Subject: Adhesive dispensing stations for battery packs

We install and run gluing equipment in our customers' battery plants. We build and repair it ourselves. We now need a robotic station that lays two-component adhesive on packs: a six-axis arm with its metering, drum supply and controls. We expect to build 60 a year. Parts and labour should stay under €170,000 a station. Our own workshop must be able to strip and repair the arm.

Packs pass on a conveyor 700 mm high. With the nozzle pointing down, it must reach from 1.5 to 2.5 m out from the arm's turning axis, and land the bead within 0.5 mm of the same line each time. Some sites will hang other tools on the arm, up to 120 kg, on an ISO 9409-1-125-6-M10 flange.

The paste is mixed 1:1 by volume and fed at 50 bar. It flows well only at about 40 °C, and sets within minutes once mixed. A pack takes up to 350 cc in one unbroken run, laid in 10 seconds, with one pack a minute. The metering should last half a million packs between overhauls.

Both components come in 55-gallon open-head drums, 585 mm across outside, 572 mm inside and 880 mm high. They arrive on a drum truck and are too heavy to lift by hand. A drum change takes about 8 minutes and must not stop the line.

Each site gives us 380 V three-phase, 12.5 kW and air at 6 bar. An emergency stop must halt everything that moves, and anything raised must stay up if air or power fails. The plant puts up the fence.

The drum supply and cabinets stand in one row, which may be 6.2 m long at most. We bring stations in by forklift, with tines up to 150 x 60 mm, so no single unit may weigh more than 1.3 t.

---

**What the brief loads**

The arm's worst case is 120 kg with everything stretched out level. From shoulder to flange that is 1,150 + 1,225 + 215 = 2,590 mm, so the payload alone takes 120 x 9.81 x 2.59 = 3.0 kNm. I estimate the link at 200 kg, and the forearm and wrist with their motors and reducers at 260 kg. They add about 5 kNm, which makes about 8 kNm at the shoulder.

Each meter must give at least 175 cc at 50 bar. At one pack a minute, an 8-minute drum change needs 1.4 l of each component in reserve.

**Where things stand**

The arm stands on its own pedestal, with the row behind it: drum ram, transfer cabinet, second ram, PLC cabinet and robot controller. The row is 5.56 m long. Drums on both sides of the arm would shorten the hoses, but would block the conveyor. Separate units also keep each forklift load small. The heaviest is the arm, at an estimated 1.07 t, and its base has fork openings of 190 x 86 mm.

The nozzle tip hangs 583 mm below the wrist, so a bead at 700 mm puts the wrist at 1,283 mm. A 500 mm pedestal brings the shoulder to 1,145 mm, close to that height.

**Metering at the nozzle**

Meters in the cabinet would lighten the arm, but metres of elastic hose would then lie between meter and bead, and starts and stops would smear. I put them on the head, which I estimate at 60 to 70 kg. Gear pumps would be smaller, but filled paste wears gears. Plungers are simpler to repack.

A 50 mm plunger with 102 mm of stroke displaces 200 cc, so the pair gives 400 cc. At 50 bar it takes 1,963 mm² x 5 N/mm² = 9.8 kN. A 25 x 10 ball screw drives it, from a 400 W servo through a 20:1 gearbox. The thrust bearing (26 kN rating) limits the life: (26/9.8)³ = 18.7 million turns, or 1.8 million strokes of 10.2 turns. Refilling is also under pressure, so I count two strokes a pack: 0.9 million packs.

Four M6 screws carry the thrust from the chamber straight to the drive housing, so it does not bend the head plate. The buffer's relief valve opens at 80 bar. On the packing's 62 mm seat that is 3,019 mm² x 8 N/mm² = 24.2 kN, or 6.0 kN a screw, below an M6's preload of about 10 kN. The chambers are milled stainless steel.

The two streams stay apart through the manifold, valves and mixing block, and first meet inside a throw-away static mixer. Only the mixer ever holds mixed paste.

**Holding up the arm**

A shoulder drive for the full 8 kNm would need a larger motor and reducer. Instead, a hydraulic cylinder with a gas accumulator pulls on the link. Its bore is 60 mm and its rod 40 mm. Charged to 88 bar with the link upright, it reaches about 159 bar at the forward limit: 1,571 mm² x 15.9 N/mm² x 0.234 m = 5.8 kNm. The drive's largest share is then about 3.1 kNm, near 45° of lean. A coil spring would be cheaper, but too bulky for this force over 257 mm of stroke.

The cost aim gives A1, A2 and A3 the same motor, of 24 Nm. At 85% efficiency:

- A2: 24 x 265 x 0.85 = 5.4 kNm, against 3.1 needed.
- A3: limited by its reducer to 4.9 kNm, against about 2.9.
- A4 and A5: 1,200 and 1,100 Nm, against 120 x 9.81 x 0.215 = 253 Nm with the load at the flange face.
- A6: 590 Nm, which holds 120 kg up to 0.5 m off its axis.

The motors are built from bought stators and rotors in sawn aluminium extrusions, so the workshop can open them.

**Half a millimetre at three metres**

One arcminute at A1 is 0.9 mm at a nozzle 3 m out. Ordinary planetary gearboxes have several, so every axis has a cycloidal reducer with its own main bearings. A1's spur stage sits before the 64:1 reducer, where its 0.3 mm of tooth play shrinks to 0.3 / 120 / 64 x 3,000 = 0.12 mm. On A2 and A3 one 110 mm bore centres both reducer and motor.

**Castings for sixty a year**

Base, column, link, forearm housing, wrist body and swing frame are hollow, with bosses on many sides. Dies would not pay at 60 a year, and milling from solid would waste most of the block. Sand casting serves the cost aim. It asks for cores, main walls of 12 mm or more and 4 mm of stock on machined faces.

Five are ductile iron. The forearm housing is aluminium, because A2 and A3 carry its weight and iron is over 2.5 times as dense. The link's section 900 mm up is 108 x 254 mm with 13 mm walls. About 3.8 kNm there gives 7 N/mm², so stiffness and castability set the wall.

The pedestal, ram stands and cabinets are laser-cut sheet, rolled plate and stock tube, welded. Shafts are turned or sawn from stock, with ground bearing seats, and gears are hobbed and case hardened.

**Cables that twist instead of bend**

The harness rises through a 100 mm bore in A1, enters the hollow link on A2's axis and leaves it on A3's, so it only twists there. The wrist motors sit behind the wrist and drive it through shafts, so no cable of an arm motor crosses A4 to A6. The head's own leads follow its hoses, which limit how far A1, A4 and A6 may turn. The price is mitre gears and a belt. A board on the column reads all six resolvers and sends the angles down one cable.

**Drums without lifting**

Each ram has two air cylinders whose tubes are also its posts. This saves separate guides and leaves the electrical supply alone. With a 78 mm bore and a 32 mm rod at 6 bar, the pair lifts with 5.7 kN and presses with 4.8 kN. A 950 mm stroke raises the follower clear of the drum. The wipers drag with about 0.4 kN, while an empty drum weighs 0.17 kN, so clamps hold its chime down. Check valves at the lower ports hold the load if air fails.

Two 2 l buffer pumps feed the meters during a drum change. Each component has five heated zones: follower, drum hose, buffer, head hose and chamber.

**Bought parts, assembly and service**

Reducers, valves, pumps, ball screws, drives and the robot controller are bought. Motors, wrist, meters and counterbalance are built on the bench. The column, A1 reducer and base go onto the pedestal as one unit, followed by link, counterbalance, forearm and wrist. Oil is then filled and the axes are mastered through gauge ports. The meters come off with sixteen M8 screws from behind the head plate. They cover the six M10 screws that hold the plate to the flange, so the head cannot be changed in one piece.

**Check against the brief**

- Payload of 120 kg: met on static torque at the flange face. Fast moves are to be tested.
- Tool flange: met, with six M10 on a 125 mm circle, an 80 mm centring bore and a 10 mm pin hole.
- Reach of 1.5 to 2.5 m: the arm meets it, at about 1.3 to 3.0 m. The head hoses, with about 5.3 m outside the cabinet, are nearly taut at 2.5 m. They must be lengthened, and hung so that their slack clears the arm at 1.5 m; the length is to be worked out and tested.
- Bead within 0.5 mm: to be tested.
- 350 cc: met, 400 cc.
- 1:1 by volume: equal plungers and strokes give it; the ratio at the nozzle is to be tested.
- One pack a minute: the drives meet it, with 10 s to dispense and 4 s to refill. Flow through the hoses is to be tested.
- Setting within minutes: a pause can block the mixer, so the PLC must call for a purge or a new one in time.
- 10 seconds: the drives meet it, at 8.9 mm/s of their 25. Pressure loss in the mixer is to be tested.
- 50 bar: met by the drives, at 9.8 kN of 12, if packing friction stays within the rest; it is to be measured.
- 40 °C: to be tested. Manifold and mixing block have no heaters; their heat loss must be worked out to see if they need them.
- Half a million packs: met by screw and bearing, at 0.9 million. Packing wear is to be tested.
- Drum change: the reserve meets it, at 2,000 / 175 = 11 minutes. Drums load from the arm's side, with 1.2 m between the lowered ramp and the pedestal, so running on depends on the fence, and whoever changes a drum stands within the arm's reach. The row must face away from the arm, with the fence in between, and safety-rated limits must stop the arm short of that fence. This puts the hose ports further from the arm.
- No lifting by hand: to be tested. The ramp's outer end is 40 mm high, so the truck must set the drum down on it.
- 12.5 kW: missed if everything runs at once. The ratings add up to 7.5 + 3.0 + 1.5 + 0.8 + 3.4 + 0.2 = 16.4 kW, so the loads must not peak together. The PLC must let only one component's heaters (1.7 kW) or one drum pump (1.5 kW) run at a time, which makes 7.5 + 1.5 + 0.8 + 0.2 + 1.7 = 11.7 kW. The 0.8 kW left must cover motor losses and the longer hoses' extra heat, so the draw and the slower warm-up are to be tested. The 230 V heaters also need a neutral; sites without one need a 380/230 V transformer for them.
- Air at 6 bar: not shown. The weight of pump, follower and crossbeam must be set against the 5.7 kN of lift, and the air consumption worked out.
- Emergency stop and loss of air or power: provided for by the safety relay, motor brakes and check valves; to be tested.
- Row length: met, 5.56 m of 6.2.
- Unit mass: met by estimate, 1.07 t of 1.3. Tines fit the arm's base; balance on the forks is to be tested. The pedestal, rams and PLC cabinet have no fork openings and must travel on pallets.
- Workshop repair: met for the arm's structure and motors. Reducers are exchanged whole.
- €170,000: not costed. Parts and labour must be priced before release. Shared motors, sand castings and posts that serve as cylinders work toward it.

Some weak spots stay open. A3's screw joint holds 12 x 80 kN x 0.15 x 0.096 m = 13.8 kNm by friction against a 12 kNm peak, so two pins back it. With the same class 8.8 screws, A5's carrier holds 8 x 30 x 0.15 x 0.048 = 1.7 kNm against 2.7, and A6's case 12 x 10 x 0.15 x 0.074 = 1.3 against 1.5. Both need class 12.9, which holds about 2.9 and 2.3. Some tapped holes in the follower and base leave only about 1 mm of floor, and must be made shallower. The gauge cartridges have no lock and need threadlocker, and the drawings must call for panel edges to be broken by hand.

**Open points**

The model that follows doesn't yet have these changes:

- Holding up release: the turned row with the arm's limits, the longer head hoses, the interlock of heaters and drum pumps, the mixer's purge timer, the stronger screws on A5 and A6, the shallower holes and the cartridges' threadlocker.
- Can follow, before the first site without a neutral: the heater transformer.

design.py (build123d, millimetres) builds the pieces and their assembly, and ends with product, the parts list, where each made piece names the folder of its shop programs. Part 1 of 7:

FILE: design.py
"""Robotic two-component adhesive dispensing station: six-axis arm on a pedestal, metering head, two drum rams, cabinets."""

import functools
import math
from bisect import bisect
from collections import defaultdict, namedtuple
from itertools import accumulate
from types import SimpleNamespace as Sizes

from build123d import *


# ---------------------------------------------------------------- fits and standards
PLAY = 0.05  # spigots and glued seats, off the shaft
GRIP = 0.02  # press fits
LEAD_IN = 0.5
STOCK = 4  # on the machined faces of castings
PITCH = {3: 0.5, 4: 0.7, 5: 0.8, 6: 1, 8: 1.25, 10: 1.5, 12: 1.75, 16: 2, 20: 2.5, 24: 3}
CLEAR = {3: 3.4, 4: 4.5, 5: 5.5, 6: 6.6, 8: 9, 10: 11, 12: 13.5, 16: 17.5, 20: 22}
HEAD = {3: 5.5, 4: 7, 5: 8.5, 6: 10, 8: 13, 10: 16, 12: 18, 16: 24, 20: 30}  # ISO 4762
COUNTERBORE = {4: 8, 5: 10, 6: 11, 8: 15, 10: 18, 12: 20, 16: 26}
DRILL_POINT, JIG_POINT = 140, 118
BEARINGS = {"6801": (12, 21, 5), "6201": (12, 32, 10), "6002": (15, 32, 9), "6202": (15, 35, 11), "6204": (20, 47, 14), "6205": (25, 52, 15),
            "6206": (30, 62, 16), "6806": (30, 42, 7), "6815": (75, 95, 10)}
Key = namedtuple("Key", "w h length")  # DIN 6885 A, sunk by 0.6 h
KEY_4, KEY_5, KEY_5_SHORT, KEY_6, KEY_8 = Key(4, 4, 8), Key(5, 5, 14), Key(5, 5, 12), Key(6, 6, 28), Key(8, 7, 40)
BUTTON_HOLE = 22.5  # IEC 60947-5-1
DOWEL_LONG = {4: 24, 6: 16, 8: 20, 10: 24, 12: 30, 16: 40}  # ISO 2338
CIRCLIP = Sizes(groove=14.3, wide=1.1, thick=1, d=19)  # DIN 471, for a 15 mm shaft
PLUG = Sizes(d=10, pitch=1, long=8, passage=8)  # DIN 906, flush
SQUEEZE = 0.78  # an O-ring's groove is so much of its cord deep
WIPER_WIDE = 4
SEAL_RAMP = Sizes(angle=20, long=4)  # on each mouth and rod end that a pressure seal passes
RING_RAMP = 2.5  # ISO 3601-2: the length of that ramp where an O-ring enters a bore of the wrist

# ---------------------------------------------------------------- the arm's axes
PEDESTAL_HIGH = 500
SHOULDER_OUT, SHOULDER_UP = 330, 645
LINK_LONG = 1150
ELBOW_UP, FOREARM_LONG = 115, 1220
FLANGE_OUT = 215

# ---------------------------------------------------------------- pedestal
PEDESTAL = Sizes(floor=1040, top=820, corner=155, plate=25, tube=660, wall=12, seam=(-45, 0.5), gusset=110, gusset_thick=16, anchor=476, anchor_step=113, anchor_hole=18, skim=1)  # seam: place and root gap, degrees

# ---------------------------------------------------------------- servo motors
Motor = namedtuple("Motor", "side notch mount mount_m tie tie_m pilot bore end end_long key front rear shield housing back cap brake brake_d tie_front tie_rear mount_long stator")
Stator = namedtuple("Stator", "bore stack coils")  # coils: how far they stand out at each end of the stack; the large one is tooth-wound
LARGE = Motor(146, 50, 61, 12, (64, 32), 6, 110, 130, 28, 58, KEY_8, "6206", "6205", 22, 165, 22, 76, 42, 110, 30, 100, 40, Stator(90, 135, 9))
MEDIUM = Motor(126, 43, 51, 8, (54, 28), 5, 80, 100, 19, 40, KEY_6, "6204", "6202", 20, 125, 18, 57, 22, 90, 25, 75, 35, Stator(60, 81, 14))
SMALL = Motor(96, 33, 40, 6, (41, 21), 4, 60, 76, 14, 26, KEY_5, "6202", "6201", 16, 110, 16, 54, 22, 66, 20, 70, 25, Stator(45.6, 66, 14))
SPIGOT, CAP_BOSS, SEAL_WIDE, AIR_GAP = 3, 4, 7, 0.7
WAVE = Sizes(fitted=2, free=3.5, thick=0.4, wide=3, waves=3, bite=0.2)  # the front bearing locates the shaft; the rear one floats on this spring
PILOT_SEAL = (113, 3.5)  # the O-ring round the pilots of the large motors, and of the carriers of A2 and A3
RESOLVER = Sizes(d=52, rotor=30, bore=10, long=16)  # size 21
SOCKET = Sizes(body=26, high=34, long=42, foot=4, places=(18, -18), lead=12, leads=(13, -13), screws=(12, -12))  # two M23 angle sockets on one flange

# ---------------------------------------------------------------- cycloidal reducers: the carrier's face is z = 0, the body lies below
Reducer = namedtuple("Reducer", "flange circle screws m top bottom body long carrier hollow pilot dowel dowel_circle dowel_angles gauge")
A1_GEAR = Reducer(450, 424, 18, 12, -20, -46, 380, 170, 340, 152, 200, 12, 280, (0,), 0)
A2_GEAR = Reducer(396, 370, 32, 12, -20, -50, 340, 150, 300, 46, LARGE.pilot, 12, 250, (45,), 90)
A3_GEAR = Reducer(326, 300, 24, 12, -17, -45, 274, 125, 240, 46, LARGE.pilot, 16, 192, (33, 213), 90)
A4_GEAR = Reducer(236, 218, 24, 8, -23, -38, 190, 118, 176, 52, 112, 8, 158, (0,), 90)
A5_GEAR = Reducer(190, 175, 12, 8, -44, -62, 160, 62, 130, 20.2, 72, 10, 96, (0, 180), 270)
A6_GEAR = Reducer(164, 148, 12, 6, -8, -22, 130, 56, 114, 12.2, 50, 6, 98, (0,), 90)
PILOT_HIGH, PILOT_DEEP = 4, 4.5
GAUGE = Sizes(d=8, pitch=1, long=10, probe=3)  # mastering: a dial gauge on each cartridge finds the carrier's notch at the axis's zero
GEAR_LID, GEAR_COLLAR = 5.5, (8, 6)
PINNED_IN_LINK = (A2_GEAR, A3_GEAR)  # no anvil reaches these carriers: their pins are pressed into the casting, and slide into the carrier
OIL = Sizes(gears=(A2_GEAR, A3_GEAR), plugs=(45, 270), ways=(135, 315), gallery=4)  # with the link upright, the upper plug is filler and level, and the lower one the drain
A1_RATIO, A2_RATIO, A3_RATIO, A4_RATIO, A5_RATIO, A6_RATIO = 64, 265, 250, 59, 65, 155
Gear = namedtuple("Gear", "module teeth wide bore key")
A1_PINION, A1_WHEEL = Gear(3, 20, 30, LARGE.end, KEY_8), Gear(3, 80, 30, 150, Key(8, 7, 26))
WRIST_PINION, A4_WHEEL, A5_WHEEL = Gear(2, 17, 16, 15, KEY_5), Gear(2, 63, 16, 50, KEY_5), Gear(2, 63, 16, 30, KEY_5)
BELT = Sizes(pitch=5, teeth=38, wide=15, back=2.1, line=0.57, flange=2.5)  # HTD 405-5M-15
TENSIONER = Sizes(d=30, hub=18, collar=22, long=23, throw=3, off=31.2)  # off: from the line of the pulleys; the throw takes up 2 mm of belt each way
BACKLASH = 0.15

# ---------------------------------------------------------------- base frame and rotating column: heights from the arm's foot
BASE = Sizes(half=377, corner=213, foot=30, high=196, neck=195, skirt=302, wall=20, deck=36, bolt=(248, 306), pin=(345, 0), circle=280, screws=12,
             duct=150, duct_end=280, duct_high=185, duct_bore=90, duct_z=105)
FORK = Sizes(y=190, inner=204, wide=226, low=90, high=122, bar=18, thick=20, foot=(281, 369, 144, 205), foot_thick=12, screws=((300, 163), (350, 163)))
CONNECTOR_BOX = Sizes(wide=340, high=256, deep=180, z=177, posts=((-120, -110), (120, -110), (-120, -15), (120, -15)), plugs=((70, -27), (-70, -27)))
BASE_SOCKET = Sizes(d=66, hole=50.5, bore=38)
CABLE_TUBE = Sizes(d=110, bore=100, top=452, seat=25, seal=130)
COLUMN = Sizes(ring=233, low=242, shoulder=370, deck=440, deck_under=418, wall=15, notch=(201, 38, 260, 296), barrel=172, face=-50, seat=-10, window=150,
               drop=(-205, 555, 55), circle=125, bosses=((-90, 450), (-90, 550), (10, 450), (10, 550)), boss_face=230, tail=630, box=(-45, 385), filler=(70, 45), drain=278,
               flute=(189, 80, 4), lifting_eye=(100, -270))  # flute: angle, radius, depth
A1_MOTOR_Y = A1_PINION.module * (A1_PINION.teeth + A1_WHEEL.teeth) / 2
A1_WHEEL_Z = 384
# y, then low, high, far side, near side, fullness, widest line
COLUMN_HULL = [(-470, 585, 705, -30, 85, 3, 20), (-420, 500, 780, -44, 140, 3.5, 20), (-330, 432, 812, -48, 178, 3.5, 20), (-210, 372, 772, -48, 214, 3.5, 20),
               (-100, 345, 708, -52, 226, 3.5, 20), (0, 340, 662, -92, 222, 3.5, 20), (120, 350, 630, -120, 192, 3.5, 20), (235, 388, 622, -132, 152, 4, 10),
               (360, 436, 622, -136, 116, 4, 0), (460, 488, 624, -136, 84, 4, -10), (520, 540, 618, -120, 52, 3.5, -20)]
COLUMN_MOUTH = [(-200, -84), (150, -84), (150, 60), (104, 256), (-200, 256)]
CONVERTER_BOX = Sizes(wide=150, high=146, deep=100, outlet=(0, 55), grommet=40, posts=((-62, -60), (62, -60), (-62, 60), (62, 60)))
BOARD = Sizes(wide=104, long=120, thick=1.6, lift=10, holes=((-46, -54), (46, -54), (-46, 54), (46, 54)),
              sockets=[(x, y) for x in (-26, 26) for y in (-40, -28, -16)], inlet=(26, 44))

# ---------------------------------------------------------------- link arm: from A2
# height, far side, near side, half width
LINK_BEAM = [(-140, -310, -200, 52), (-100, -324, -170, 116), (0, -334, -150, 162), (190, -342, -176, 168), (330, -344, -222, 156), (600, -342, -231, 139),
             (900, -339, -231, 127), (1040, -336, -214, 129), (1150, -333, -196, 136), (1240, -326, -205, 102), (1275, -312, -225, 50)]
LINK = Sizes(wall=13, low_hub=200, high_hub=165, low_face=COLUMN.face + A2_GEAR.bottom, high_face=-165, low_back=-312, high_back=-318, back_wall=22, cable_x=-283,
             rib=(34, 80), bosses=((-100, 470), (-100, 630)), boss_face=-358,  # rib: width, and the angle over which it backs the upper lug
             lug_wide=44, low_lugs=((184, 9), (230, 5), (62, 237)), high_lugs=((150, 10), (202, 6), (236.5, 262.5)))  # root and tip (radius, half angle), places

# ---------------------------------------------------------------- harness: it enters and leaves the link arm on the axes of A2 and A3, and so only twists
BUSH = Sizes(face=-340, boss=100, d=72, long=12, flange=90, thick=6, bore=56)
HARNESS = Sizes(pad=-230, out=-420, low=322, wide=56, sheet=5, screws=((-14, 352), (14, 352)), clamp=(60, 30, 90), clamp_z=450, clamp_screws=(-35, 35), bore=46)

# ---------------------------------------------------------------- buffered end stops, met about 2 degrees beyond the controller's limits
STOP = Sizes(wide=40, high=90, half=59.5, slope=33.5, screws=(-30, 30), pad=(32, 36, 12), a2=(223, 347), a3=(190, 142))  # places: radius, angle
TRAILING = Sizes(r=254, rib=(150, 186, 278), inner=230, top=232, deep=30, wide=34, foot=3.5, peg=24, high=58, travel=16.5, cover=8, screws=(135, 262))  # foot, travel: degrees each way

# ---------------------------------------------------------------- counterbalance
# Charged to 88 bar with the link upright. The stroke to A2's limit drives 0.40 l into 0.9 l of gas: 159 bar and 5.8 kNm at rest, 200 bar in a fast move,
# and 229 bar at the end stop with the gas at 50 C. The burst disc opens at 280 bar, and the accumulator is rated for 330.
BALANCER = Sizes(x=-268, pivot=(430, 545), crank=(238, -31), eye=72, eye_wide=22, pin=30, pin_deep=44, lock=30, lock_groove=25, shank=55, tube=95, bore=60, start=70, end=395,
                 gland=40, spigot=6, block=100, crown=62, rod=40, piston=(85, 115), circle=82.5, ports=25, port_z=16, seal=(50, 8), face_seal=(63, 3.5), retainer=10)
PISTON_SEAL, ROD_END_SEAL = 5, (20, 2.5)
OIL_PISTON = Sizes(play=0.3, seal=(49, 6.3), proud=0.7, band=(57, 5.6), band_z=(5.5, 24.5))  # grooves: floor, width

# ---------------------------------------------------------------- arm housing: from A3
ARM_TUBE = [(-674, -10, 240, -125, 125, 2, 0), (-560, -10, 240, -125, 125, 2, 0), (-300, -8, 240, -125, 125, 2.2, 0), (-120, 0, 238, -122, 122, 2.6, 0),
            (20, 52, 234, -124, 124, 3.5, 0), (90, 88, 230, -128, 128, 5, 0), (140, 98, 228, -130, 130, 6, 0)]
ARM = Sizes(wall=12, front=-670, rear=153, face=-120, seat=-80, drum=150, scoop=122, nose=(-165, -15, 50), circle=96, motor=(64, 48), bore=196,
            pads=((-262, 272), (108, 250)), pad_half=55, rear_half=131, bosses=((-415, 85), (-245, 85)), boss_face=130, cable=(-330, 45))

# ---------------------------------------------------------------- in-line wrist: from its centre, +y toward the elbow
WRIST = Sizes(seam=FOREARM_LONG + ARM.front, d=250, plate=12, gear_room=202, plate_front=520, motor=570, face=362, flange=184, flange_thick=17, circle=158, screws=16,
              neck=(108, 144), hub=132, half=60, window=66, tube=30, tube_bore=18, inner=12, shaft=15, a4_wheel=484, a5_wheel=502, a5_circle=96, plugs=492, plate_seal=532)
# The connecting shafts are tubes: they first whirl at about 10000 rpm, and run at 6825 at most.
DRIVE_SHAFT = Sizes(d=30, bore=26, journal=126, shoulder=19, collar=6, spigot=14, spline=(6, 16, 20, 4), spline_long=31, sleeve=26)  # spline: ISO 14, 6 x 16 x 20
SWING = Sizes(gap=62, round=216, cheek=104, far=-116, cheek_r=68, room=57, floor=-86, wheel=-105, nose=84, flank=58, bend=125, cover=144, cover_circle=201,
              cross=105, carrier=-200, stub_circle=58, belt_room=38, bevel_room=21, filler=(0, -137), drain=(-133, -21), drain_face=92, cover_plug=(45, -49))
CROSS = Sizes(bearings=(34, 71), seal=60, bore=24, pulley=88, stub=44, cartridge=40, flange=62, flange_thick=8, circle=50, o_ring=52)  # along a cross shaft, from the bevels' apex
TOOL_FLANGE = Sizes(d=160, circle=125, centring=80, recess=6, dowel=10, inner_circle=98)  # ISO 9409-1-125-6-M10
Bevel = namedtuple("Bevel", "module teeth near hub hub_end")
BEVEL_LARGE, BEVEL_SMALL = Bevel(2.5, 24, 22, 46, 40), Bevel(1.5, 24, 12, 26, 21.5)

# ---------------------------------------------------------------- metering head: from the tool flange
HEAD_PLATE = Sizes(thick=16, ring=86, half=92, wing=135, wing_z=(-32, 110), low=-190, high=330)
METER = Sizes(x=52, y=-54, side=76, low=-190, joint=75, gland=8, top=330, lantern=80, plunger=50, stroke=102, tip=40, crown=204, crown_d=62, crown_thick=18, slot=56,
              screw=25, lead=10, passage=8, inlet=-130, chamber_screws=(-95, -160), housing_screws=(290, 315), screw_x=20,
              tie=(33, 32), dowel=(33, -20), flute=(27, 22), ear=20, heater=(16, -128))
# At 50 bar a plunger takes 9.8 kN: the screw (29 kN) lasts 2.5 million strokes, and its thrust bearing (26 kN) 1.8 million.
BALL_NUT = Sizes(d=40, long=70, flange=62, flats=48, thick=12, circle=51)  # DIN 69051, 25 x 10
THRUST = Sizes(bore=20, ring=34, d=68, wide=28, circle=53, nut=(32, 10))  # ZKLF 2068
COUPLING = Sizes(d=36, bore=15, low=40, hub=17, high=74, screw_x=-12.5, head_y=-6, slit=1.5, access=11)  # heights from the lantern's foot
PORT_RING = (9, 2)  # the O-ring of each valve's port
MANIFOLD = Sizes(half=76, high=80, port=-225, screws=((-66, -30), (66, -30), (-34, -80), (34, -80)), post_y=-62)
MIXER = Sizes(y=-114, valve_x=35, valve_wide=66, valve_deep=44, valve_z=(-255, -200), block=(48, 44), port_x=20, spigot_x=4.5, floor=16.5, neck=10, tip=-583, nozzle=110,
              sensor=-434, sensor_d=170)
SOLENOID = Sizes(wide=40, deep=40, low=-28, high=100, outlets=(-12, 4, 20, 36))
AIR_STUB = 10  # a push-in port stands so far out of its valve
HEAD_BOX = Sizes(wide=170, high=226, deep=80, z=239, posts=tuple((x, z) for x in (-72, 0, 72) for z in (-100, 0, 100) if x or z),
                 screws=((-52, 50), (52, 50), (-52, 74), (52, 74)), glands=((78, 44), (34, 44)), module=42)

# ---------------------------------------------------------------- drum rams: from the floor between the posts
RAM_PLACES = {"A": (-1370, 2650), "B": (1375, 2650)}
RAM = Sizes(half=490, front=-345, back=310, deck=55, plate=20, corner=40, post=400, tube=88, bore=78, post_top=1440, cap=35, rod=32, beam=(1575, 1675), beam_long=930,
            beam_wide=50, beam_wall=5, hanger=216, hanger_d=25, stroke=950, piston=50, brace=(1395, 42, 230, 300, 100), follower=78, shelf=1010,
            outlet=(192, -72), pads=((1, 930), (-1, 760), (-1, 1200)), ports=(69, 1300), port_turn=45, mouth=(80, 155), nose=6, cap_spigot=40, cap_screws=12, seal=(40, 6), tabs=(-275, 240))
FLAG = Sizes(x=-454, edges=(-478, -447), thick=5, low=750, high=1660, screws=(1605, 1645))  # covers the upper level switch from half a drum, and the lower one when it is empty
AIR_BLOCK = Sizes(wide=90, high=280, deep=48, stubs=(-110, -55, 0, 55, 110, 83))
BLOCKING = Sizes(d=20, long=42, main=16, pilot=34, stub=24, branch=(14, 16))  # branch: of the upper port's fitting, along it and across
DRUM_CLAMP = Sizes(outer=330, lead=(6, 40), arc=36, stop=15, thick=8, gap=0.5, circle=311, angles=(-4, 28), slot=3)
GUARD = Sizes(boss=36, drum_pump=(56, 690), buffer=(40, -130, 112), spill=(32, 36), hose=20, can=(120, 180, 210))  # ports of the pumps' pressure switches and relief valves
PAD = Sizes(wide=40, high=76, thick=8)
DRUM = Sizes(d=585, bore=572, wall=3, high=880, hoops=(295, 585))  # 55 US gallons; its sheet and liner are one wall
# The wipers are rings of 24 x 4 hose, flattened 2.5 mm by the drum: they press with 1.3 kN together, and drag with 0.4 kN on a dry wall.
# They lie further apart than a rolling hoop is wide, so that one always seals.
FOLLOWER = Sizes(d=556, thick=20, wiper=24, wiper_wall=4, core=529, flange=10, ring=480, circle=505, screws=8, bleed=(0, -170), blow_off=(-75, 180), spill=(0, 195),
                 throat=80, pump_circle=130, pump_seal=(90, 3.5), mat=(180, 300, 3))
RAMP = Sizes(wide=740, high=510, bar=40, rails=(-350, -65, 65, 350), rollers=(95, 205, 315, 425), roller=40, proud=5, axle=10, hinges=(-300, 0, 300),
             knuckle=20, pivot=(-11, 12), strap=10)  # pivot: from the deck's front and the floor

# ---------------------------------------------------------------- cabinets: from the floor under the middle of the front
TRANSFER = Sizes(at=(-10, 2055), wide=1280, deep=1110, low=108, high=1850, post=60, front_post=90, rail=40, sheet=2, door_deep=20, fascia=1542, dip=(1388, 148, 242),
                 window=(293, 790, 257, 760), screen=(-15, 1532), ports=((-128, 254), (128, 254)), inlet=(0, 990), beacon=(560, 75), castors=(505, 150),
                 buffers=((-260, 560), (260, 560)), hinges=(300, 1350), side=478, locks=(255, 1684),
                 glands=range(170, 521, 50), gland_z=120, services=(24, 11, (140, 180, 220)), air=(-40, 800), stop_valve=(-40, 480), junction=(0, 1400), earth=(-340, 1607), lock_x=26)
PLC = Sizes(at=(2370, 2655), wide=800, deep=500, low=100, high=1900, sheet=2, door_deep=20, screen=(0, 1500), buttons=1278, button_step=80, meters=(1126, 1025),
            meter_step=100, isolator=(230, 1495), beacon=(330, 65), hinges=(350, 1650), rails=(1500, 1250, 520),
            glands=range(-342, 343, 38), gland_z=190, lock_z=1000, earth=(370, 400), door_earth=(-300, 620))
HOSE, FEED_HOSE = 26, 38
PORT = Sizes(deep=38, thick=12, outlet=(104, 64), inlet=(190, 54), lip=3)  # split plates on the roof: width, and the hole for the grommet
LOCK = Sizes(front=24, deep=30, strike=26)
SCREEN = Sizes(wide=285, high=215, cut=(259, 199))
CONTROLLER = Sizes(at=(3215, 2665), wide=790, deep=555, high=1155, lid=45, low=140, isolator=(-315, 862), holder=256, holder_screws=((-70, 1040), (70, 1040)),
                   rivets=[(x, z) for x in (-205, 335) for z in (335, 1030)], side_rivets=((42, 915), (230, 915), (380, 915), (438, 1007)))


# ================================================================ modelling helpers
AXES = {"X": Vector(1, 0, 0), "Y": Vector(0, 1, 0), "Z": Vector(0, 0, 1)}
SKETCH_PLANES = {"X": Plane.YZ, "Y": Plane.XZ, "Z": Plane.XY}
CUT = Mode.SUBTRACT
records, open_records = {}, []


def piece(build):
    """Builds a piece once, and keeps with it what the shop needs to know: its blank, flanges, profile and machined features."""
    @functools.cache
    @functools.wraps(build)
    def once(*sizes):
        open_records.append(Sizes(blank=None, cuts=[], flanges=[], threads=[], profile=None))
        part = build(*sizes)
        records[id(part)] = open_records.pop()
        return part
    return once


def record_of(part):
    return records[id(part)]


def sign(way):
    return -1 if way[0] == "-" else 1


def direction(way):
    return AXES[way[-1]] * sign(way) if isinstance(way, str) else Vector(way)


def point(way, level, u=0, v=0):
    """u, v are y, z across X; x, z across Y; x, y across Z."""
    return Vector({"X": (level, u, v), "Y": (u, level, v), "Z": (u, v, level)}[way[-1]])


def facing(way, level=0, u=0, v=0):
    return Location(Plane(point(way, level, u, v), x_dir=AXES["Y" if way[-1] == "X" else "X"], z_dir=direction(way)))


def polar(r, angle, u=0, v=0):
    return (u + r * math.cos(math.radians(angle)), v + r * math.sin(math.radians(angle)))


def ring(circle, count, start=0, u=0, v=0):
    return [polar(circle / 2, start + 360 * k / count, u, v) for k in range(count)]


def corners(du, dv, u=0, v=0):
    return [(u + du, v + dv), (u - du, v + dv), (u - du, v - dv), (u + du, v - dv)]


def quartered(*points):
    return [p for x, y in points for p in ((x, y), (-y, x), (-x, -y), (y, -x))]


def all_round(*points):
    """An outline from its first quarter."""
    return [quartered(p)[k] for k in range(4) for p in points]


def flat_face(wire):
    face = Face(wire)
    return face if face.normal_at().Z > 0 else -face


def polygon(points, r=0):
    face = flat_face(Wire.make_polygon(points))
    return face.fillet_2d(r, face.vertices()) if r else face


def rectangle(u0, u1, v0, v1, r=0):
    return polygon([(u0, v0), (u1, v0), (u1, v1), (u0, v1)], r)


def circles(d, centres=((0, 0),)):
    return Sketch([Face(Wire.make_circle(d / 2, Plane((u, v, 0)))) for u, v in centres])


def belt(first, second):
    """The outline round two circles (u, v, r)."""
    (u0, v0, r0), (u1, v1, r1) = first, second
    heading, spread = math.degrees(math.atan2(v1 - v0, u1 - u0)), math.degrees(math.acos((r0 - r1) / math.hypot(u1 - u0, v1 - v0)))
    near, far = [polar(r0, heading + a, u0, v0) for a in (spread, 180, -spread)], [polar(r1, heading + a, u1, v1) for a in (-spread, 0, spread)]
    return flat_face(Wire([Edge.make_three_point_arc(*near), Edge.make_line(near[2], far[0]), Edge.make_three_point_arc(*far), Edge.make_line(far[2], near[0])]))


def raised(sketch, axis, a, b, mode=Mode.ADD):
    """Extrudes a sketch along an axis, from a to b."""
    return extrude(Pos(point(axis, a)) * (SKETCH_PLANES[axis[-1]] * sketch), amount=abs(b - a), dir=AXES[axis[-1]] * (1 if b > a else -1), mode=mode)


def drum(axis, d, a, b, centres=((0, 0),), mode=Mode.ADD):
    return raised(circles(d, centres), axis, a, b, mode)


def brick(x0, x1, y0, y1, z0, z1, r=0, axis="Z", mode=Mode.ADD):
    across = {"X": (y0, y1, z0, z1, x0, x1), "Y": (x0, x1, z0, z1, y0, y1), "Z": (x0, x1, y0, y1, z0, z1)}[axis]
    return raised(rectangle(*across[:4], r), axis, *across[4:], mode)


def revolved(outline, at=Location(), mode=Mode.ADD):
    """Revolves points (r, z), or a sketch, about the z of a place."""
    sketch = polygon(outline) if isinstance(outline, list) else outline
    plane = Plane(at)
    return revolve(at * (Plane.XZ * sketch), Axis(plane.origin, plane.z_dir), mode=mode)


def steps(start, *lands, inside=False):
    """A stepped profile (r, z) from lands (diameter, end), with a lead-in on each outer edge."""
    way, out = (1 if inside else -1), []
    for k, (d, end) in enumerate(lands):
        r = d / 2
        proud = [d > 0 and (not 0 <= n < len(lands) or way * (lands[n][0] - d) > 3 * LEAD_IN) for n in (k - 1, k + 1)]
        out += [(r + way * LEAD_IN, start), (r, start + LEAD_IN)] if proud[0] else [(r, start)]
        out += [(r, end - LEAD_IN), (r + way * LEAD_IN, end)] if proud[1] else [(r, end)]
        start = end
    return out


def bored(start, *lands):
    return steps(start, *lands, inside=True)


def grooved(d, z, cord):
    """The lands of a spigot for a bore d, up to the far side of an O-ring's groove at z."""
    return (d - PLAY, z - 0.7 * cord), (groove_floor(d, cord), z + 0.7 * cord)


def groove_floor(d, cord):
    return round(d - 2 * SQUEEZE * cord, 1)


def ramp_rise(long=SEAL_RAMP.long):
    return round(long * math.tan(math.radians(SEAL_RAMP.angle)), 2)


def seal_ramp(*line, inside=False):
    """Cuts the upper end of a bar or tube back to a line (r, z) that runs from that end downward."""
    open_records[-1].ramp = (line, inside)
    far = 0 if inside else line[-1][0] + 1
    revolved([(far, line[0][1]), *line, (far, line[-1][1])], mode=CUT)


def turned(outside, inside=None):
    """A turned body from its outer and inner profiles, both rising along z."""
    inside = inside or [(0, outside[0][1]), (0, outside[-1][1])]
    open_records[-1].profile = (outside, inside)
    solid = [k for k, p in enumerate(inside) if p[0] == 0]
    if solid and solid[0] > 0 or solid and solid[-1] < len(inside) - 1:
        inside = [p for k, p in enumerate(inside) if p[0] or k in (solid[0], solid[-1])]
    revolved(outside + inside[::-1])


def machined(kind, **sizes):
    record = open_records[-1]
    if not record.cuts:
        record.blank = BuildPart._get_context().part
    record.cuts.append(Sizes(kind=kind, **sizes))


def drilled(way, level, centres, d, depth, tap=0, pitch=0, ream=False, counterbore=None, flat=False, angle=DRILL_POINT):
    """Holes from the face that looks along way. Depth is that of the full diameter, or of the thread."""
    pitch = pitch or PITCH.get(tap, 0)
    core = round(math.floor((tap - pitch) * 10 + 0.6) / 10, 1) if tap else d
    deep = depth + 3 * pitch
    machined("holes", way=way, level=level, centres=list(centres), d=core, depth=deep, tap=tap, pitch=pitch, thread=depth, ream=ream, counterbore=counterbore, flat=flat)
    tip = [(core / 2, -deep), (0, -deep - (0 if flat or core > 25 else core / 2 / math.tan(math.radians(angle / 2))))]
    wide, down = (tap, depth) if tap else counterbore or (core, 0)
    mouth = [(wide / 2, 0), (wide / 2, -down), (core / 2, -down)] if down else [(core / 2, 0)]
    tool = Solid.revolve(Plane.XZ * polygon([(0, 0), *mouth, *tip]), 360, Axis.Z)
    add([facing(way, level, *c) * tool for c in centres], mode=CUT)
    for c in centres if tap else ():
        thread(tap, point(way, level, *c), point(way, level - sign(way) * depth, *c), pitch)


def tapped(way, level, centres, m, depth, pitch=0):
    drilled(way, level, centres, 0, depth, tap=m, pitch=pitch)


def cleared(way, level, centres, m, thick, sunk=False):
    """Through holes for screws; sunk takes the head."""
    drilled(way, level, centres, CLEAR[m], thick + 0.5, counterbore=(COUNTERBORE[m], m + 1) if sunk else None)


def pocket(way, floor, top, sketch):
    """Mills an outline from top down to floor."""
    machined("pocket", way=way, floor=floor, top=top, sketch=sketch)
    raised(sketch, way, floor, top, CUT)


def seat(way, floor, top, d, centres=((0, 0),), inner=0):
    for c in centres:
        pocket(way, floor, top, circles(d, [c]).cut(circles(inner, [c])) if inner else circles(d, [c]))


def ring_lead_in(way, level, d, at=(0, 0)):
    """Opens the mouth of a bore wider than the O-ring that enters it. Both edges are stoned round."""
    rise = ramp_rise(RING_RAMP)
    machined("lead-in", way=way, level=level, centre=at, d=d, long=RING_RAMP, rise=rise, sketch=circles(d + 2 * rise, [at]))
    revolved([(0, 0), (d / 2 + rise, 0), (d / 2, -RING_RAMP), (0, -RING_RAMP)], facing(way, level, *at), CUT)


def plugged(way, level, at, depth):
    """An oil way under a flush plug."""
    tapped(way, level, [at], PLUG.d, PLUG.long + 2, PLUG.pitch)
    drilled(way, level, [at], PLUG.passage, depth)


def dowels_of(gear, u=0, v=0):
    return [polar(gear.dowel_circle / 2, a, u, v) for a in gear.dowel_angles]


def dowelled(way, level, gear, u=0, v=0, angle=JIG_POINT):
    """Holes for the pins of a reducer's carrier."""
    drilled(way, level, dowels_of(gear, u, v), gear.dowel + PLAY * (gear not in PINNED_IN_LINK), DOWEL_LONG[gear.dowel] / 2 + 2, ream=True, angle=angle)


def thread(d, start, end, pitch=0, male=False):
    open_records[-1].threads.append({"male": male, "d": d, "pitch": pitch or PITCH[d], "from": list(Vector(start)), "to": list(Vector(end))})


def stud(way, level, d, long, pitch=0, at=(0, 0)):
    """A male thread on a bought part."""
    end = level + sign(way) * long
    drum(way, d, level, end, [at])
    thread(d, point(way, level, *at), point(way, end, *at), pitch, male=True)


def key_outline(key, z=0):
    return belt((0, z - (key.length - key.w) / 2, key.w / 2), (0, z + (key.length - key.w) / 2, key.w / 2))


def key_floor(d, key):
    return d / 2 - round(0.6 * key.h, 1)


def keyseat(d, key, z):
    """In a shaft along z, on its +x side."""
    pocket("+X", key_floor(d, key), d / 2 + 1, key_outline(key, z))


def keyway(d, key, z0, z1):
    """Through a hub along z, on its +x side."""
    top = key_floor(d, key) + key.h + 0.3
    machined("keyway", w=key.w, to=top, start=z0, end=z1)
    brick(0, top, -key.w / 2, key.w / 2, z0, z1, mode=CUT)


def flange(a, b, t, high):
    """Folds up the edge a to b of a sheet that lies on z = 0; the sheet is left of that edge, and the inner radius is t."""
    open_records[-1].flanges.append((a, b, t, high))
    along = Vector(*b) - Vector(*a)
    out = along.normalized().cross(AXES["Z"])
    with BuildSketch() as profile:
        with BuildLine():
            RadiusArc((0, 0), (2 * t, 2 * t), -2 * t)
            Polyline((2 * t, 2 * t), (2 * t, high), (t, high), (t, 2 * t))
            RadiusArc((t, 2 * t), (0, t), t)
            Line((0, t), (0, 0))
        make_face()
    extrude(Plane(Vector(*a), x_dir=out, z_dir=-along) * profile.sketch, amount=along.length, dir=along.normalized())


def tray(x0, x1, y0, y1, t, high, sides="NESW"):
    """A sheet with folded edges, by its outer sizes."""
    w, e, s, n = x0 + 2 * t * ("W" in sides), x1 - 2 * t * ("E" in sides), y0 + 2 * t * ("S" in sides), y1 - 2 * t * ("N" in sides)
    brick(w, e, s, n, 0, t)
    for side, a, b in (("S", (w, s), (e, s)), ("E", (e, s), (e, n)), ("N", (e, n), (w, n)), ("W", (w, n), (w, s))):
        if side in sides:
            flange(a, b, t, high)


def box_section(w, h, wall, long):
    """A length of hollow section along z."""
    open_records[-1].section = {"type": "box", "w": w, "h": h, "wall": wall, "r": 2 * wall}
    brick(-w / 2, w / 2, -h / 2, h / 2, 0, long, 2 * wall)
    brick(wall - w / 2, w / 2 - wall, wall - h / 2, h / 2 - wall, 0, long, wall, mode=CUT)


def round_section(d, long, bore=0):
    """A length of bar or tube along z."""
    open_records[-1].section = {"type": "tube", "d": d, "wall": (d - bore) / 2} if bore else {"type": "round", "d": d}
    drum("Z", d, 0, long)
    if bore:
        drum("Z", bore, 0, long, mode=CUT)


def tooth_outline(gear):
    """Involute teeth, 20 degrees, with a tooth on +x."""
    pitch = gear.module * gear.teeth / 2
    base, tip, root = pitch * math.cos(math.radians(20)), pitch + gear.module, pitch - 1.25 * gear.module
    involute = lambda r: math.tan(a := math.acos(min(base / r, 1))) - a
    half = lambda r: math.degrees((math.pi * gear.module / 2 - BACKLASH) / (2 * pitch) + involute(pitch) - involute(r))
    foot = max(root, base)
    step, arc, edges = 360 / gear.teeth, Edge.make_three_point_arc, []
    for a in [k * step for k in range(gear.teeth)]:
        for side in (-1, 1):
            edges.append(arc(*[polar(r, a + side * half(r)) for r in (foot, (foot + tip) / 2, tip)]))
            if foot > root:
                edges.append(Edge.make_line(polar(root, a + side * half(foot)), polar(foot, a + side * half(foot))))
        edges.append(arc(*[polar(tip, a + side * half(tip)) for side in (-1, 0, 1)]))
        edges.append(arc(polar(root, a + half(foot)), polar(root, a + step / 2), polar(root, a + step - half(foot))))
    return flat_face(Wire(edges))


def meshing(wheel, pinion, u, v):
    """The turn that lets a pinion at u, v mesh with a wheel at the origin."""
    heading, step = math.degrees(math.atan2(v, u)), 360 / pinion.teeth
    return (heading + 180 - step * (0.5 - heading * wheel.teeth / 360)) % step


def bevel_outline(bevel, z):
    """Spherical involute teeth of a mitre gear, 20 degrees, where they cross the plane z. A quarter pitch off +x, so that like gears mesh."""
    pitch, step = math.pi / 4, 360 / bevel.teeth
    module = math.atan(2 * math.sin(pitch) / bevel.teeth)
    base = math.asin(math.sin(pitch) * math.cos(math.radians(20)))
    involute = lambda cone: math.acos(min(math.cos(cone) / math.cos(base), 1)) / math.sin(base) - math.acos(min(math.tan(base) / math.tan(cone), 1))
    half = lambda cone: math.degrees((math.pi / 2 - BACKLASH / bevel.module) / bevel.teeth + involute(pitch) - involute(cone))
    flank = [pitch - 1.25 * module, base, *[pitch + k * module / 2 for k in (-1, 0, 1, 2)]]
    return Pos(0, 0, z) * polygon([polar(z * math.tan(cone), (k + 0.25) * step + side * half(cone)) for k in range(bevel.teeth) for side in (-1, 1) for cone in flank[::-side]])


def spline_outline(play=0):
    count, root, tip, wide = DRIVE_SHAFT.spline
    half = lambda d: math.degrees(math.asin((wide + play) / (d + play)))
    return polygon([polar((d + play) / 2, 360 * k / count + side * half(d)) for k in range(count) for d, side in ((root, -1), (tip, -1), (tip, 1), (root, 1))])


def section(x, y0, y1, z0, z1, n, mid):
    """A superellipse across X at x, y0 to y1 wide at height mid and z0 to z1 high; n is 2 for an ellipse and 6 for nearly square."""
    y, half, edges = (y0 + y1) / 2, (y1 - y0) / 2, []
    for high in (z1 - mid, z0 - mid):
        turns = [k * math.pi / 400 for k in range(401)]
        fine = [Vector(x, y + half * math.copysign(abs(math.cos(t)) ** (2 / n), math.cos(t)), mid + high * (abs(math.sin(t)) ** (2 / n) if 0 < k < 400 else 0)) for k, t in enumerate(turns)]
        run = [0, *accumulate((b - a).length for a, b in zip(fine, fine[1:]))]
        spots = [(bisect(run, s := run[-1] * k / 12) - 1, s) for k in range(1, 12)]
        points = [fine[0], *(fine[i] + (fine[i + 1] - fine[i]) * ((s - run[i]) / (run[i + 1] - run[i])) for i, s in spots), fine[-1]]
        ways = [Vector(0, 0, way * high).normalized() * (run[-1] / 12) for way in (1, -1)]
        edges.append(Edge.make_spline(points, ways, parameters=list(range(13)), scale=False))
    return Wire(edges)


def even(rows, count=20):
    """Rows at even steps, on curves that pass through the given ones and never overshoot them."""
    gaps = [math.hypot(b[0] - a[0], max(abs(v - u) for u, v in zip(a[1:5], b[1:5]))) for a, b in zip(rows, rows[1:])]
    rates = [[(v - u) / h for u, v in zip(a, b)] for a, b, h in zip(rows, rows[1:], gaps)]
    slopes = [rates[0], *([2 * p * q / (p + q) if p * q > 0 else 0 for p, q in zip(a, b)] for a, b in zip(rates, rates[1:])), rates[-1]]
    out = []
    for i in range(count):
        s, k = i * sum(gaps) / (count - 1), 0
        while k < len(gaps) - 1 and s > gaps[k]:
            s, k = s - gaps[k], k + 1
        t, h = s / gaps[k], gaps[k]
        out.append([(1 + 2 * t) * (1 - t) ** 2 * a + t * (1 - t) ** 2 * h * p + t * t * (3 - 2 * t) * b + t * t * (t - 1) * h * q for a, b, p, q in zip(rows[k], rows[k + 1], slopes[k], slopes[k + 1])])
    return out


def lofted(rows, at, wall=0):
    """A smooth solid along the X of a plane through rows (x, y0, y1, z0, z1, n, mid); with wall, the room inside it."""
    slope = lambda k, i: (rows[min(k + 1, len(rows) - 1)][i] - rows[max(k - 1, 0)][i]) / (rows[min(k + 1, len(rows) - 1)][0] - rows[max(k - 1, 0)][0])
    rows = [(r[0], *(r[i] + wall * math.hypot(1, slope(k, i)) * (1 if i % 2 else -1) for i in range(1, 5)), *r[5:]) for k, r in enumerate(rows)]
    return Solid.make_loft([at * section(*r) for r in even(rows)])


def carrier_screws(r):
    """Twelve screws in four groups, clear of a motor's corners."""
    return quartered(*[polar(r, a) for a in (-18, 0, 18)])


def stop_outline(grow=0):
    """A stop block, across its radius and along its arc."""
    w, lean = STOP.wide / 2 + grow, math.radians(STOP.slope)
    return [(x, side * (STOP.half + grow / math.cos(lean) + x * math.tan(lean))) for x, side in ((-w, -1), (w, -1), (w, 1), (-w, 1))]


def stop_place(place, u=0, v=0):
    return Pos(*polar(*place, u, v)) * Rot(0, 0, place[1])


def stop_screws(place, u=0, v=0):
    return [tuple((stop_place(place, u, v) * Pos(0, along)).position)[:2] for along in STOP.screws]


# ================================================================ pedestal
BASE_BOLTS = quartered(BASE.bolt, BASE.bolt[::-1])
BASE_PINS = [BASE.pin, (-BASE.pin[0], 0)]
PEDESTAL_TUBE_LONG = PEDESTAL_HIGH - 2 * PEDESTAL.plate + PEDESTAL.skim


@piece
def make_floor_plate():
    p = PEDESTAL
    with BuildPart() as part:
        raised(polygon(corners(p.floor / 2, p.floor / 2), 12), "Z", 0, p.plate)
        anchors = [(p.anchor, p.anchor - k * p.anchor_step) for k in range(3)] + [(p.anchor, 0), (p.anchor - p.anchor_step, p.anchor), (p.anchor - 2 * p.anchor_step, p.anchor)]
        drum("Z", p.tube - 160, 0, p.plate, mode=CUT)
        drum("Z", p.anchor_hole, 0, p.plate, quartered(*anchors), CUT)
    return part.part


@piece
def make_pedestal_tube():
    """Rolled from plate, with a welded seam."""
    with BuildPart() as part:
        with BuildSketch(Plane.XZ):
            add(rectangle(PEDESTAL.tube / 2 - PEDESTAL.wall, PEDESTAL.tube / 2, 0, PEDESTAL_TUBE_LONG))
        revolve(axis=Axis.Z, revolution_arc=360 - PEDESTAL.seam[1])
    return part.part


@piece
def make_pedestal_gusset():
    with BuildPart() as part:
        raised(polygon([(0, 0), (PEDESTAL.gusset, 0), (PEDESTAL.gusset, 40), (12, PEDESTAL_TUBE_LONG), (0, PEDESTAL_TUBE_LONG)]), "Z", 0, PEDESTAL.gusset_thick)
    return part.part


@piece
def make_top_plate():
    p = PEDESTAL
    with BuildPart() as part:
        raised(polygon(corners(p.top / 2, p.top / 2), p.corner), "Z", 0, p.plate)
        drum("Z", p.tube - 260, 0, p.plate, mode=CUT)
        drum("Z", p.anchor_hole, 0, p.plate, quartered((332, 332), (372, 288), (288, 372)), CUT)
        seat("+Z", p.plate - p.skim, p.plate, 2 * round(math.hypot(BASE.half, BASE.corner)), inner=p.tube - 280)  # faced after welding
        tapped("+Z", p.plate - p.skim, BASE_BOLTS, 20, p.plate + 5)
        drilled("+Z", p.plate - p.skim, BASE_PINS, 12, p.plate + 1, ream=True)
    return part.part


# ================================================================ base frame
A1_CARRIER_SCREWS = ring(BASE.circle, BASE.screws, 15)
FORK_SCREWS = [(sx * x, sy * y) for sx in (1, -1) for sy in (1, -1) for x, y in FORK.screws]
TRAILING_SCREWS = [(side * TRAILING.screws[0], TRAILING.screws[1]) for side in (-1, 1)]
TRAILING_END = TRAILING.travel + TRAILING.foot + 2 * math.degrees(math.asin(TRAILING.wide / 2 / TRAILING.r))
DUCT_POSTS = [(x, CONNECTOR_BOX.z + z) for x, z in CONNECTOR_BOX.posts]


def bell(inset, low, high):
    with BuildSketch() as sketch:
        with BuildLine():
            flare = ThreePointArc((BASE.skirt - inset, BASE.foot - inset / 2), (232 - inset, 80 - inset / 2), (BASE.neck - inset, high))
            Polyline(flare @ 1, (0, high), (0, low), (BASE.skirt - inset, low), flare @ 0)
        make_face()
    return sketch.sketch


def track(wide, angle):
    """A round-ended slot about A1, so many degrees each way from +y."""
    r, arc = TRAILING.r, Edge.make_three_point_arc
    edges = []
    for way in (1, -1):
        edges.append(arc(*[polar(r + way * wide / 2, 90 + way * k * angle) for k in (-1, 0, 1)]))
        edges.append(arc(*[polar(way * wide / 2, 90 + way * angle + turn, *polar(r, 90 + way * angle)) for turn in (0, 90, 180)]))
    return flat_face(Wire(edges))


def track_rib(grow=0, r=6):
    half, near, far = TRAILING.rib
    return rectangle(-half - grow, half + grow, near - grow, far + grow, r)

@piece
def make_base_frame():
    b, under, t = BASE, BASE.high - BASE.deck, TRAILING
    with BuildPart() as part:
        raised(polygon(all_round((b.half, b.corner), (b.corner, b.half)), 25), "Z", -STOCK, b.foot)
        revolved(bell(0, 0, b.high + STOCK))
        brick(-b.duct, b.duct, 0, b.duct_end + STOCK, 10, b.duct_high, 20, "Y")
        raised(track_rib().cut(circles(2 * t.inner)), "Z", under, t.top + STOCK)  # carries A1's trailing stop
        raised(track(t.wide - 2 * STOCK, TRAILING_END), "Z", t.top - t.deep + STOCK, t.top + STOCK, CUT)
        revolved(bell(b.wall + 4, -STOCK, under - STOCK), mode=CUT)
        brick(b.wall + 4 - b.duct, b.duct - b.wall - 4, 0, b.duct_end - b.wall, -STOCK, under - 2 * STOCK, 20, "Y", CUT)
        drum("Y", b.duct_bore, 0, b.duct_end + STOCK, [(0, b.duct_z)], CUT)
        drum("Z", CABLE_TUBE.bore, under - 2 * STOCK, b.high + STOCK, mode=CUT)
        pocket("-Z", 0, -STOCK, polygon(all_round((b.half + 25, b.corner + 10), (b.corner + 10, b.half + 25)), 45))
        drilled("-Z", 0, BASE_PINS, 12 + PLAY, b.foot + 2, ream=True)
        drilled("-Z", under - STOCK, A1_CARRIER_SCREWS, CLEAR[16], b.deck + 2 * STOCK, counterbore=(COUNTERBORE[16], STOCK))
        seat("+Z", b.high, b.high + STOCK, 2 * b.neck + 10)
        seat("+Z", b.high - PILOT_DEEP, b.high, A1_GEAR.pilot)
        seat("+Z", b.high - CABLE_TUBE.seat, b.high - PILOT_DEEP, CABLE_TUBE.d)
        dowelled("+Z", b.high, A1_GEAR)
        pocket("+Z", t.top, t.top + STOCK, track_rib(4, 11))
        pocket("+Z", t.top - t.deep, t.top, track(t.wide + 0.5, TRAILING_END))
        tapped("+Z", t.top, TRAILING_SCREWS, 10, 20)
        seat("+Z", b.foot - 2, b.foot, 36, BASE_BOLTS)
        cleared("+Z", b.foot - 2, BASE_BOLTS, 20, b.foot)
        tapped("+Z", b.foot, FORK_SCREWS, 12, 22)
        pocket("+Y", b.duct_end, b.duct_end + STOCK, rectangle(-b.duct - 12, b.duct + 12, b.foot + 14, b.duct_high + 12, 11))
        tapped("+Y", b.duct_end, DUCT_POSTS, 5, 12)
    return part.part


@piece
def make_trailing_stop():
    """A1 turns more than once round, so the column's tab carries this peg along its track before it meets a buffer."""
    t = TRAILING
    with BuildPart() as part:
        raised(Pos(0, -t.r) * track(t.wide, t.foot), "Z", 0, t.high)
        seat("+Z", t.deep - 0.3, t.high, 2.5 * t.wide, inner=t.peg)
    return part.part


@piece
def make_track_cover():
    t = TRAILING
    with BuildPart() as part:
        raised(track_rib().cut(circles(2 * t.inner)), "Z", 0, t.cover)
        raised(track(t.peg + 1, t.travel + 1.5), "Z", 0, t.cover, CUT)
        drum("Z", CLEAR[10], 0, t.cover, TRAILING_SCREWS, CUT)
    return part.part


@piece
def make_track_buffer():
    with BuildPart() as part:
        drum("Z", TRAILING.wide, 0, TRAILING.deep - 4)
    return part.part


@piece
def make_stop_block():
    """Sawn from flat bar along z; it stands on y = 0."""
    with BuildPart() as part:
        raised(polygon(stop_outline()), "Y", 0, STOP.high)
        cleared("+Y", STOP.high, [(0, z) for z in STOP.screws], 16, STOP.high, sunk=True)
    return part.part


@piece
def make_fork_slot():
    f = FORK
    with BuildPart() as part:
        brick(f.inner, f.inner + f.wide, f.low, f.low + f.high, 0, f.thick, 12)
        brick(f.foot[0] + 8, f.foot[1] - 8, BASE.foot + f.foot_thick, f.low + f.bar / 2, 0, f.thick)
        brick(f.inner + f.bar, f.inner + f.wide - f.bar, f.low + f.bar, f.low + f.high - f.bar, 0, f.thick, 10, mode=CUT)
    return part.part


@piece
def make_fork_foot():
    with BuildPart() as part:
        brick(*FORK.foot, 0, FORK.foot_thick, 6)
        drum("Z", CLEAR[12], 0, FORK.foot_thick, FORK.screws, CUT)
    return part.part


@piece
def make_cable_tube():
    t, low = CABLE_TUBE, BASE.high - CABLE_TUBE.seat
    with BuildPart() as part:
        turned(steps(low, (t.d + 2 * GRIP, t.top)), bored(low, (t.bore, t.top)))
    return part.part


def box_cover(box):
    tray(-box.wide / 2, box.wide / 2, -box.high / 2, box.high / 2, 2, box.deep)


def box_plate(box):
    brick(2.5 - box.wide / 2, box.wide / 2 - 2.5, 2.5 - box.high / 2, box.high / 2 - 2.5, 0, 3, 3)
    drum("Z", CLEAR[5], 0, 3, box.posts, CUT)


@piece
def make_connector_box():
    with BuildPart() as part:
        box_cover(CONNECTOR_BOX)
        drum("Z", CLEAR[5], 0, 2, CONNECTOR_BOX.posts, CUT)
        drum("Z", BASE_SOCKET.hole, 0, 2, CONNECTOR_BOX.plugs, CUT)
    return part.part


@piece
def make_connector_plate():
    with BuildPart() as part:
        box_plate(CONNECTOR_BOX)
        drum("Z", BASE.duct_bore, 0, 3, [(0, BASE.duct_z - CONNECTOR_BOX.z)], CUT)
    return part.part


@piece
def make_converter_box():
    with BuildPart() as part:
        box_cover(CONVERTER_BOX)
        drum("Z", CLEAR[5], 0, 2, CONVERTER_BOX.posts, CUT)
        drum("X", BUTTON_HOLE, CONVERTER_BOX.wide / 2 - 2, CONVERTER_BOX.wide / 2, [(-25, 45)], CUT)
        drum("Y", CONVERTER_BOX.grommet, CONVERTER_BOX.high / 2 - 2, CONVERTER_BOX.high / 2, [CONVERTER_BOX.outlet], CUT)
    return part.part


@piece
def make_grommet(hole):
    """For a 2 mm sheet that lies under z = 0."""
    r = hole / 2
    with BuildPart() as part:
        revolved([(r - 3, -5), (r - 1, -5), (r + 1, -2), (r, -2), (r, 0), (r + 3, 0), (r + 3, 3), (r - 3, 3)])
    return part.part


@piece
def make_converter_plate():
    with BuildPart() as part:
        box_plate(CONVERTER_BOX)
        tapped("+Z", 3, BOARD.holes, 3, 5)
    return part.part


@piece
def make_converter_board():
    with BuildPart() as part:
        brick(-BOARD.wide / 2, BOARD.wide / 2, -BOARD.long / 2, BOARD.long / 2, 0, BOARD.thick)
        drum("Z", 3.2, 0, BOARD.thick, BOARD.holes, CUT)
    return part.part


# ================================================================ rotating column
SHOULDER = (-SHOULDER_OUT, SHOULDER_UP)
A2_CARRIER_SCREWS = [(y + SHOULDER[0], z + SHOULDER[1]) for y, z in carrier_screws(COLUMN.circle)]
BALANCER_FACE = BALANCER.x + BALANCER.eye_wide / 2 + 0.5
BALANCER_LOCK = BALANCER_FACE + BALANCER.lock


def case_screws(gear):
    return ring(gear.circle, gear.screws, 180 / gear.screws)


def mount_screws(motor, u=0, v=0):
    return corners(motor.mount, motor.mount, u, v)


def motor_window(grow):
    return belt((*SHOULDER, COLUMN.window + grow), (*COLUMN.drop[:2], COLUMN.drop[2] + grow))


@piece
def make_rotating_column():
    c, low, bore = COLUMN, COLUMN.low - STOCK, A1_GEAR.body / 2
    pot = [(0, low), (c.ring, low), (c.ring, c.shoulder), (c.ring - 28, c.deck - 4), (0, c.deck - 4)]
    motor_pad = (-80, 80, A1_MOTOR_Y - 80, A1_MOTOR_Y + 80)
    box_pad = (c.box[0] - 74, c.box[0] + 74, c.box[1] - 72, c.box[1] + 72)
    with BuildPart() as room:
        add(lofted(COLUMN_HULL[2:-1], Plane.YZ, c.wall))
        raised(motor_window(c.wall), "X", c.seat - 26, 300, CUT)
    with BuildPart() as part:
        add(lofted(COLUMN_HULL, Plane.YZ))
        add(room.part, mode=CUT)
        raised(polygon(COLUMN_MOUTH, 40), "Z", 530, 900, CUT)
        revolved(pot)
        revolved([(0, c.face - STOCK), (c.barrel - 4, c.face - STOCK), (c.barrel, c.face + 20), (c.barrel, 105), (c.barrel - 10, 128), (0, 128)], facing("+X", 0, *SHOULDER))
        brick(*motor_pad, c.deck_under - 10, c.deck + STOCK, 10)
        drum("Z", 32, c.deck_under, c.deck + STOCK, [c.filler])
        brick(*box_pad, c.tail - 34, c.tail + STOCK, 10)
        drum("X", 36, 196, c.boss_face + STOCK, c.bosses)
        revolved([(11, BALANCER_FACE - STOCK), (BALANCER.eye / 2, BALANCER_FACE - STOCK), (BALANCER.eye / 2, -235), (56, -140), (56, -110), (11, -110)], facing("+X", 0, *BALANCER.pivot))
        revolved([(0, -205), (11, -205), (22, -195), (34, -140), (34, -100), (0, -100)], facing("+X", 0, *BALANCER.pivot), CUT)
        raised(polygon([(-400, 420), (-372, 384), (-318, 396), (-300, 490), (-385, 500)], 8), "X", -44, 30)  # chin
        raised(stop_place(STOP.a2, *SHOULDER) * polygon(stop_outline(3), 6), "X", c.face - STOCK, c.face + 34)  # pad of the A2 stop
        brick(-30, 30, -275, -215, c.low + 2, c.low + 20, 8)  # A1 stop tab
        brick(60, 150, 130, 262, 326, 346, 10)  # ledge
        raised(belt((492, 565, 14), (492, 590, 14)), "X", 34, 100, CUT)  # window in the tail
        raised(motor_window(0), "X", c.seat + STOCK, 300, CUT)
        drum("X", 2 * c.flute[1], 0, 140, [polar(c.barrel + c.flute[1] - c.flute[2], c.flute[0], *SHOULDER)], CUT)
        revolved([(0, low), (bore - STOCK, low), (bore - STOCK, c.low + 8), (bore + 3, c.low + 14), (bore + 3, 392), (bore - 3, c.deck_under), (0, c.deck_under)], mode=CUT)
        with BuildPart(mode=Mode.PRIVATE) as notch:
            brick(c.notch[0], c.ring + 10, -c.notch[1] / 2, c.notch[1] / 2, *c.notch[2:], 5)
        add([Rot(0, 0, (k + 0.5) * 360 / A1_GEAR.screws) * notch.part for k in range(A1_GEAR.screws)], mode=CUT)
        drum("X", LARGE.pilot - 2 * STOCK, c.face - STOCK, c.seat + STOCK, [SHOULDER], CUT)
        drum("Z", LARGE.pilot - 2 * STOCK, c.deck_under - 1, c.deck + STOCK, [(0, A1_MOTOR_Y)], CUT)
        drum("Z", CABLE_TUBE.seal - 2 * STOCK, c.deck_under - 1, c.deck + STOCK, mode=CUT)
        drum("Y", 50, -180, -90, [(70, 555)], CUT)  # cable way to the A2 motor
        seat("-Z", c.low, low, 2 * c.ring + 6, inner=2 * bore - 50)
        seat("-Z", c.low + 14, c.low, 2 * bore)
        seat("-Z", c.deck - 3, c.deck_under, CABLE_TUBE.seal)
        tapped("-Z", c.low, case_screws(A1_GEAR), A1_GEAR.m, 23)
        pocket("+Z", c.deck, c.deck + STOCK, rectangle(*[v + g for v, g in zip(motor_pad, (-1, 1, -1, 1))], 11))
        seat("+Z", c.deck, c.deck + STOCK, 36, [c.filler])
        seat("+Z", c.deck - 2 * SPIGOT, c.deck, LARGE.pilot, [(0, A1_MOTOR_Y)])
        tapped("+Z", c.deck, mount_screws(LARGE, 0, A1_MOTOR_Y), LARGE.mount_m, 21)
        tapped("+Z", c.deck, [c.filler], 18, 16, 1.5)
        drilled("+Z", c.deck, [c.filler], 12, c.deck - c.deck_under + 4)
        tapped("+Z", SHOULDER_UP + c.barrel, [c.lifting_eye], 16, 46)  # for a lifting eye
        pocket("+Z", c.tail, c.tail + STOCK, rectangle(*[v + g for v, g in zip(box_pad, (-6, 6, -6, 6))], 11))
        tapped("+Z", c.tail, [(x + c.box[0], y + c.box[1]) for x, y in CONVERTER_BOX.posts], 5, 12)
        seat("-X", c.face, c.face - 12, A2_GEAR.flange + 10, [SHOULDER])
        seat("-X", c.seat, c.face, A2_GEAR.pilot, [SHOULDER])  # one bore centres the reducer and the motor
        dowelled("-X", c.face, A2_GEAR, *SHOULDER)
        pocket("-X", c.face, c.face - 20, stop_place(STOP.a2, *SHOULDER) * polygon(stop_outline(6), 6))
        tapped("-X", c.face, stop_screws(STOP.a2, *SHOULDER), 16, 30)
        seat("-X", BALANCER_FACE, BALANCER_FACE - STOCK, BALANCER.eye + 6, [BALANCER.pivot])
        drilled("-X", BALANCER_FACE, [BALANCER.pivot], BALANCER.pin, BALANCER.pin_deep + 20, ream=True)
        pocket("-X", HARNESS.pad, -c.ring - 1, rectangle(-HARNESS.wide / 2 - 6, HARNESS.wide / 2 + 6, HARNESS.low - 4, c.shoulder + 12, 11))
        tapped("-X", HARNESS.pad, HARNESS.screws, 8, 17)
        seat("+X", c.seat, c.seat + STOCK, 2 * c.window - 22, [SHOULDER])
        cleared("+X", c.seat, A2_CARRIER_SCREWS, 16, c.seat - c.face)
        tapped("+X", c.seat, mount_screws(LARGE, *SHOULDER), LARGE.mount_m, 22)
        seat("+X", c.boss_face, c.boss_face + STOCK, 42, c.bosses)
        tapped("+X", c.boss_face, c.bosses, 12, 16)
        tapped("+Z", BALANCER.pivot[1] + BALANCER.eye / 2 + 3, [(BALANCER_LOCK, BALANCER.pivot[0])], 8, 30)
        plugged("+X", c.ring, (0, c.drain), c.ring - bore)
    return part.part
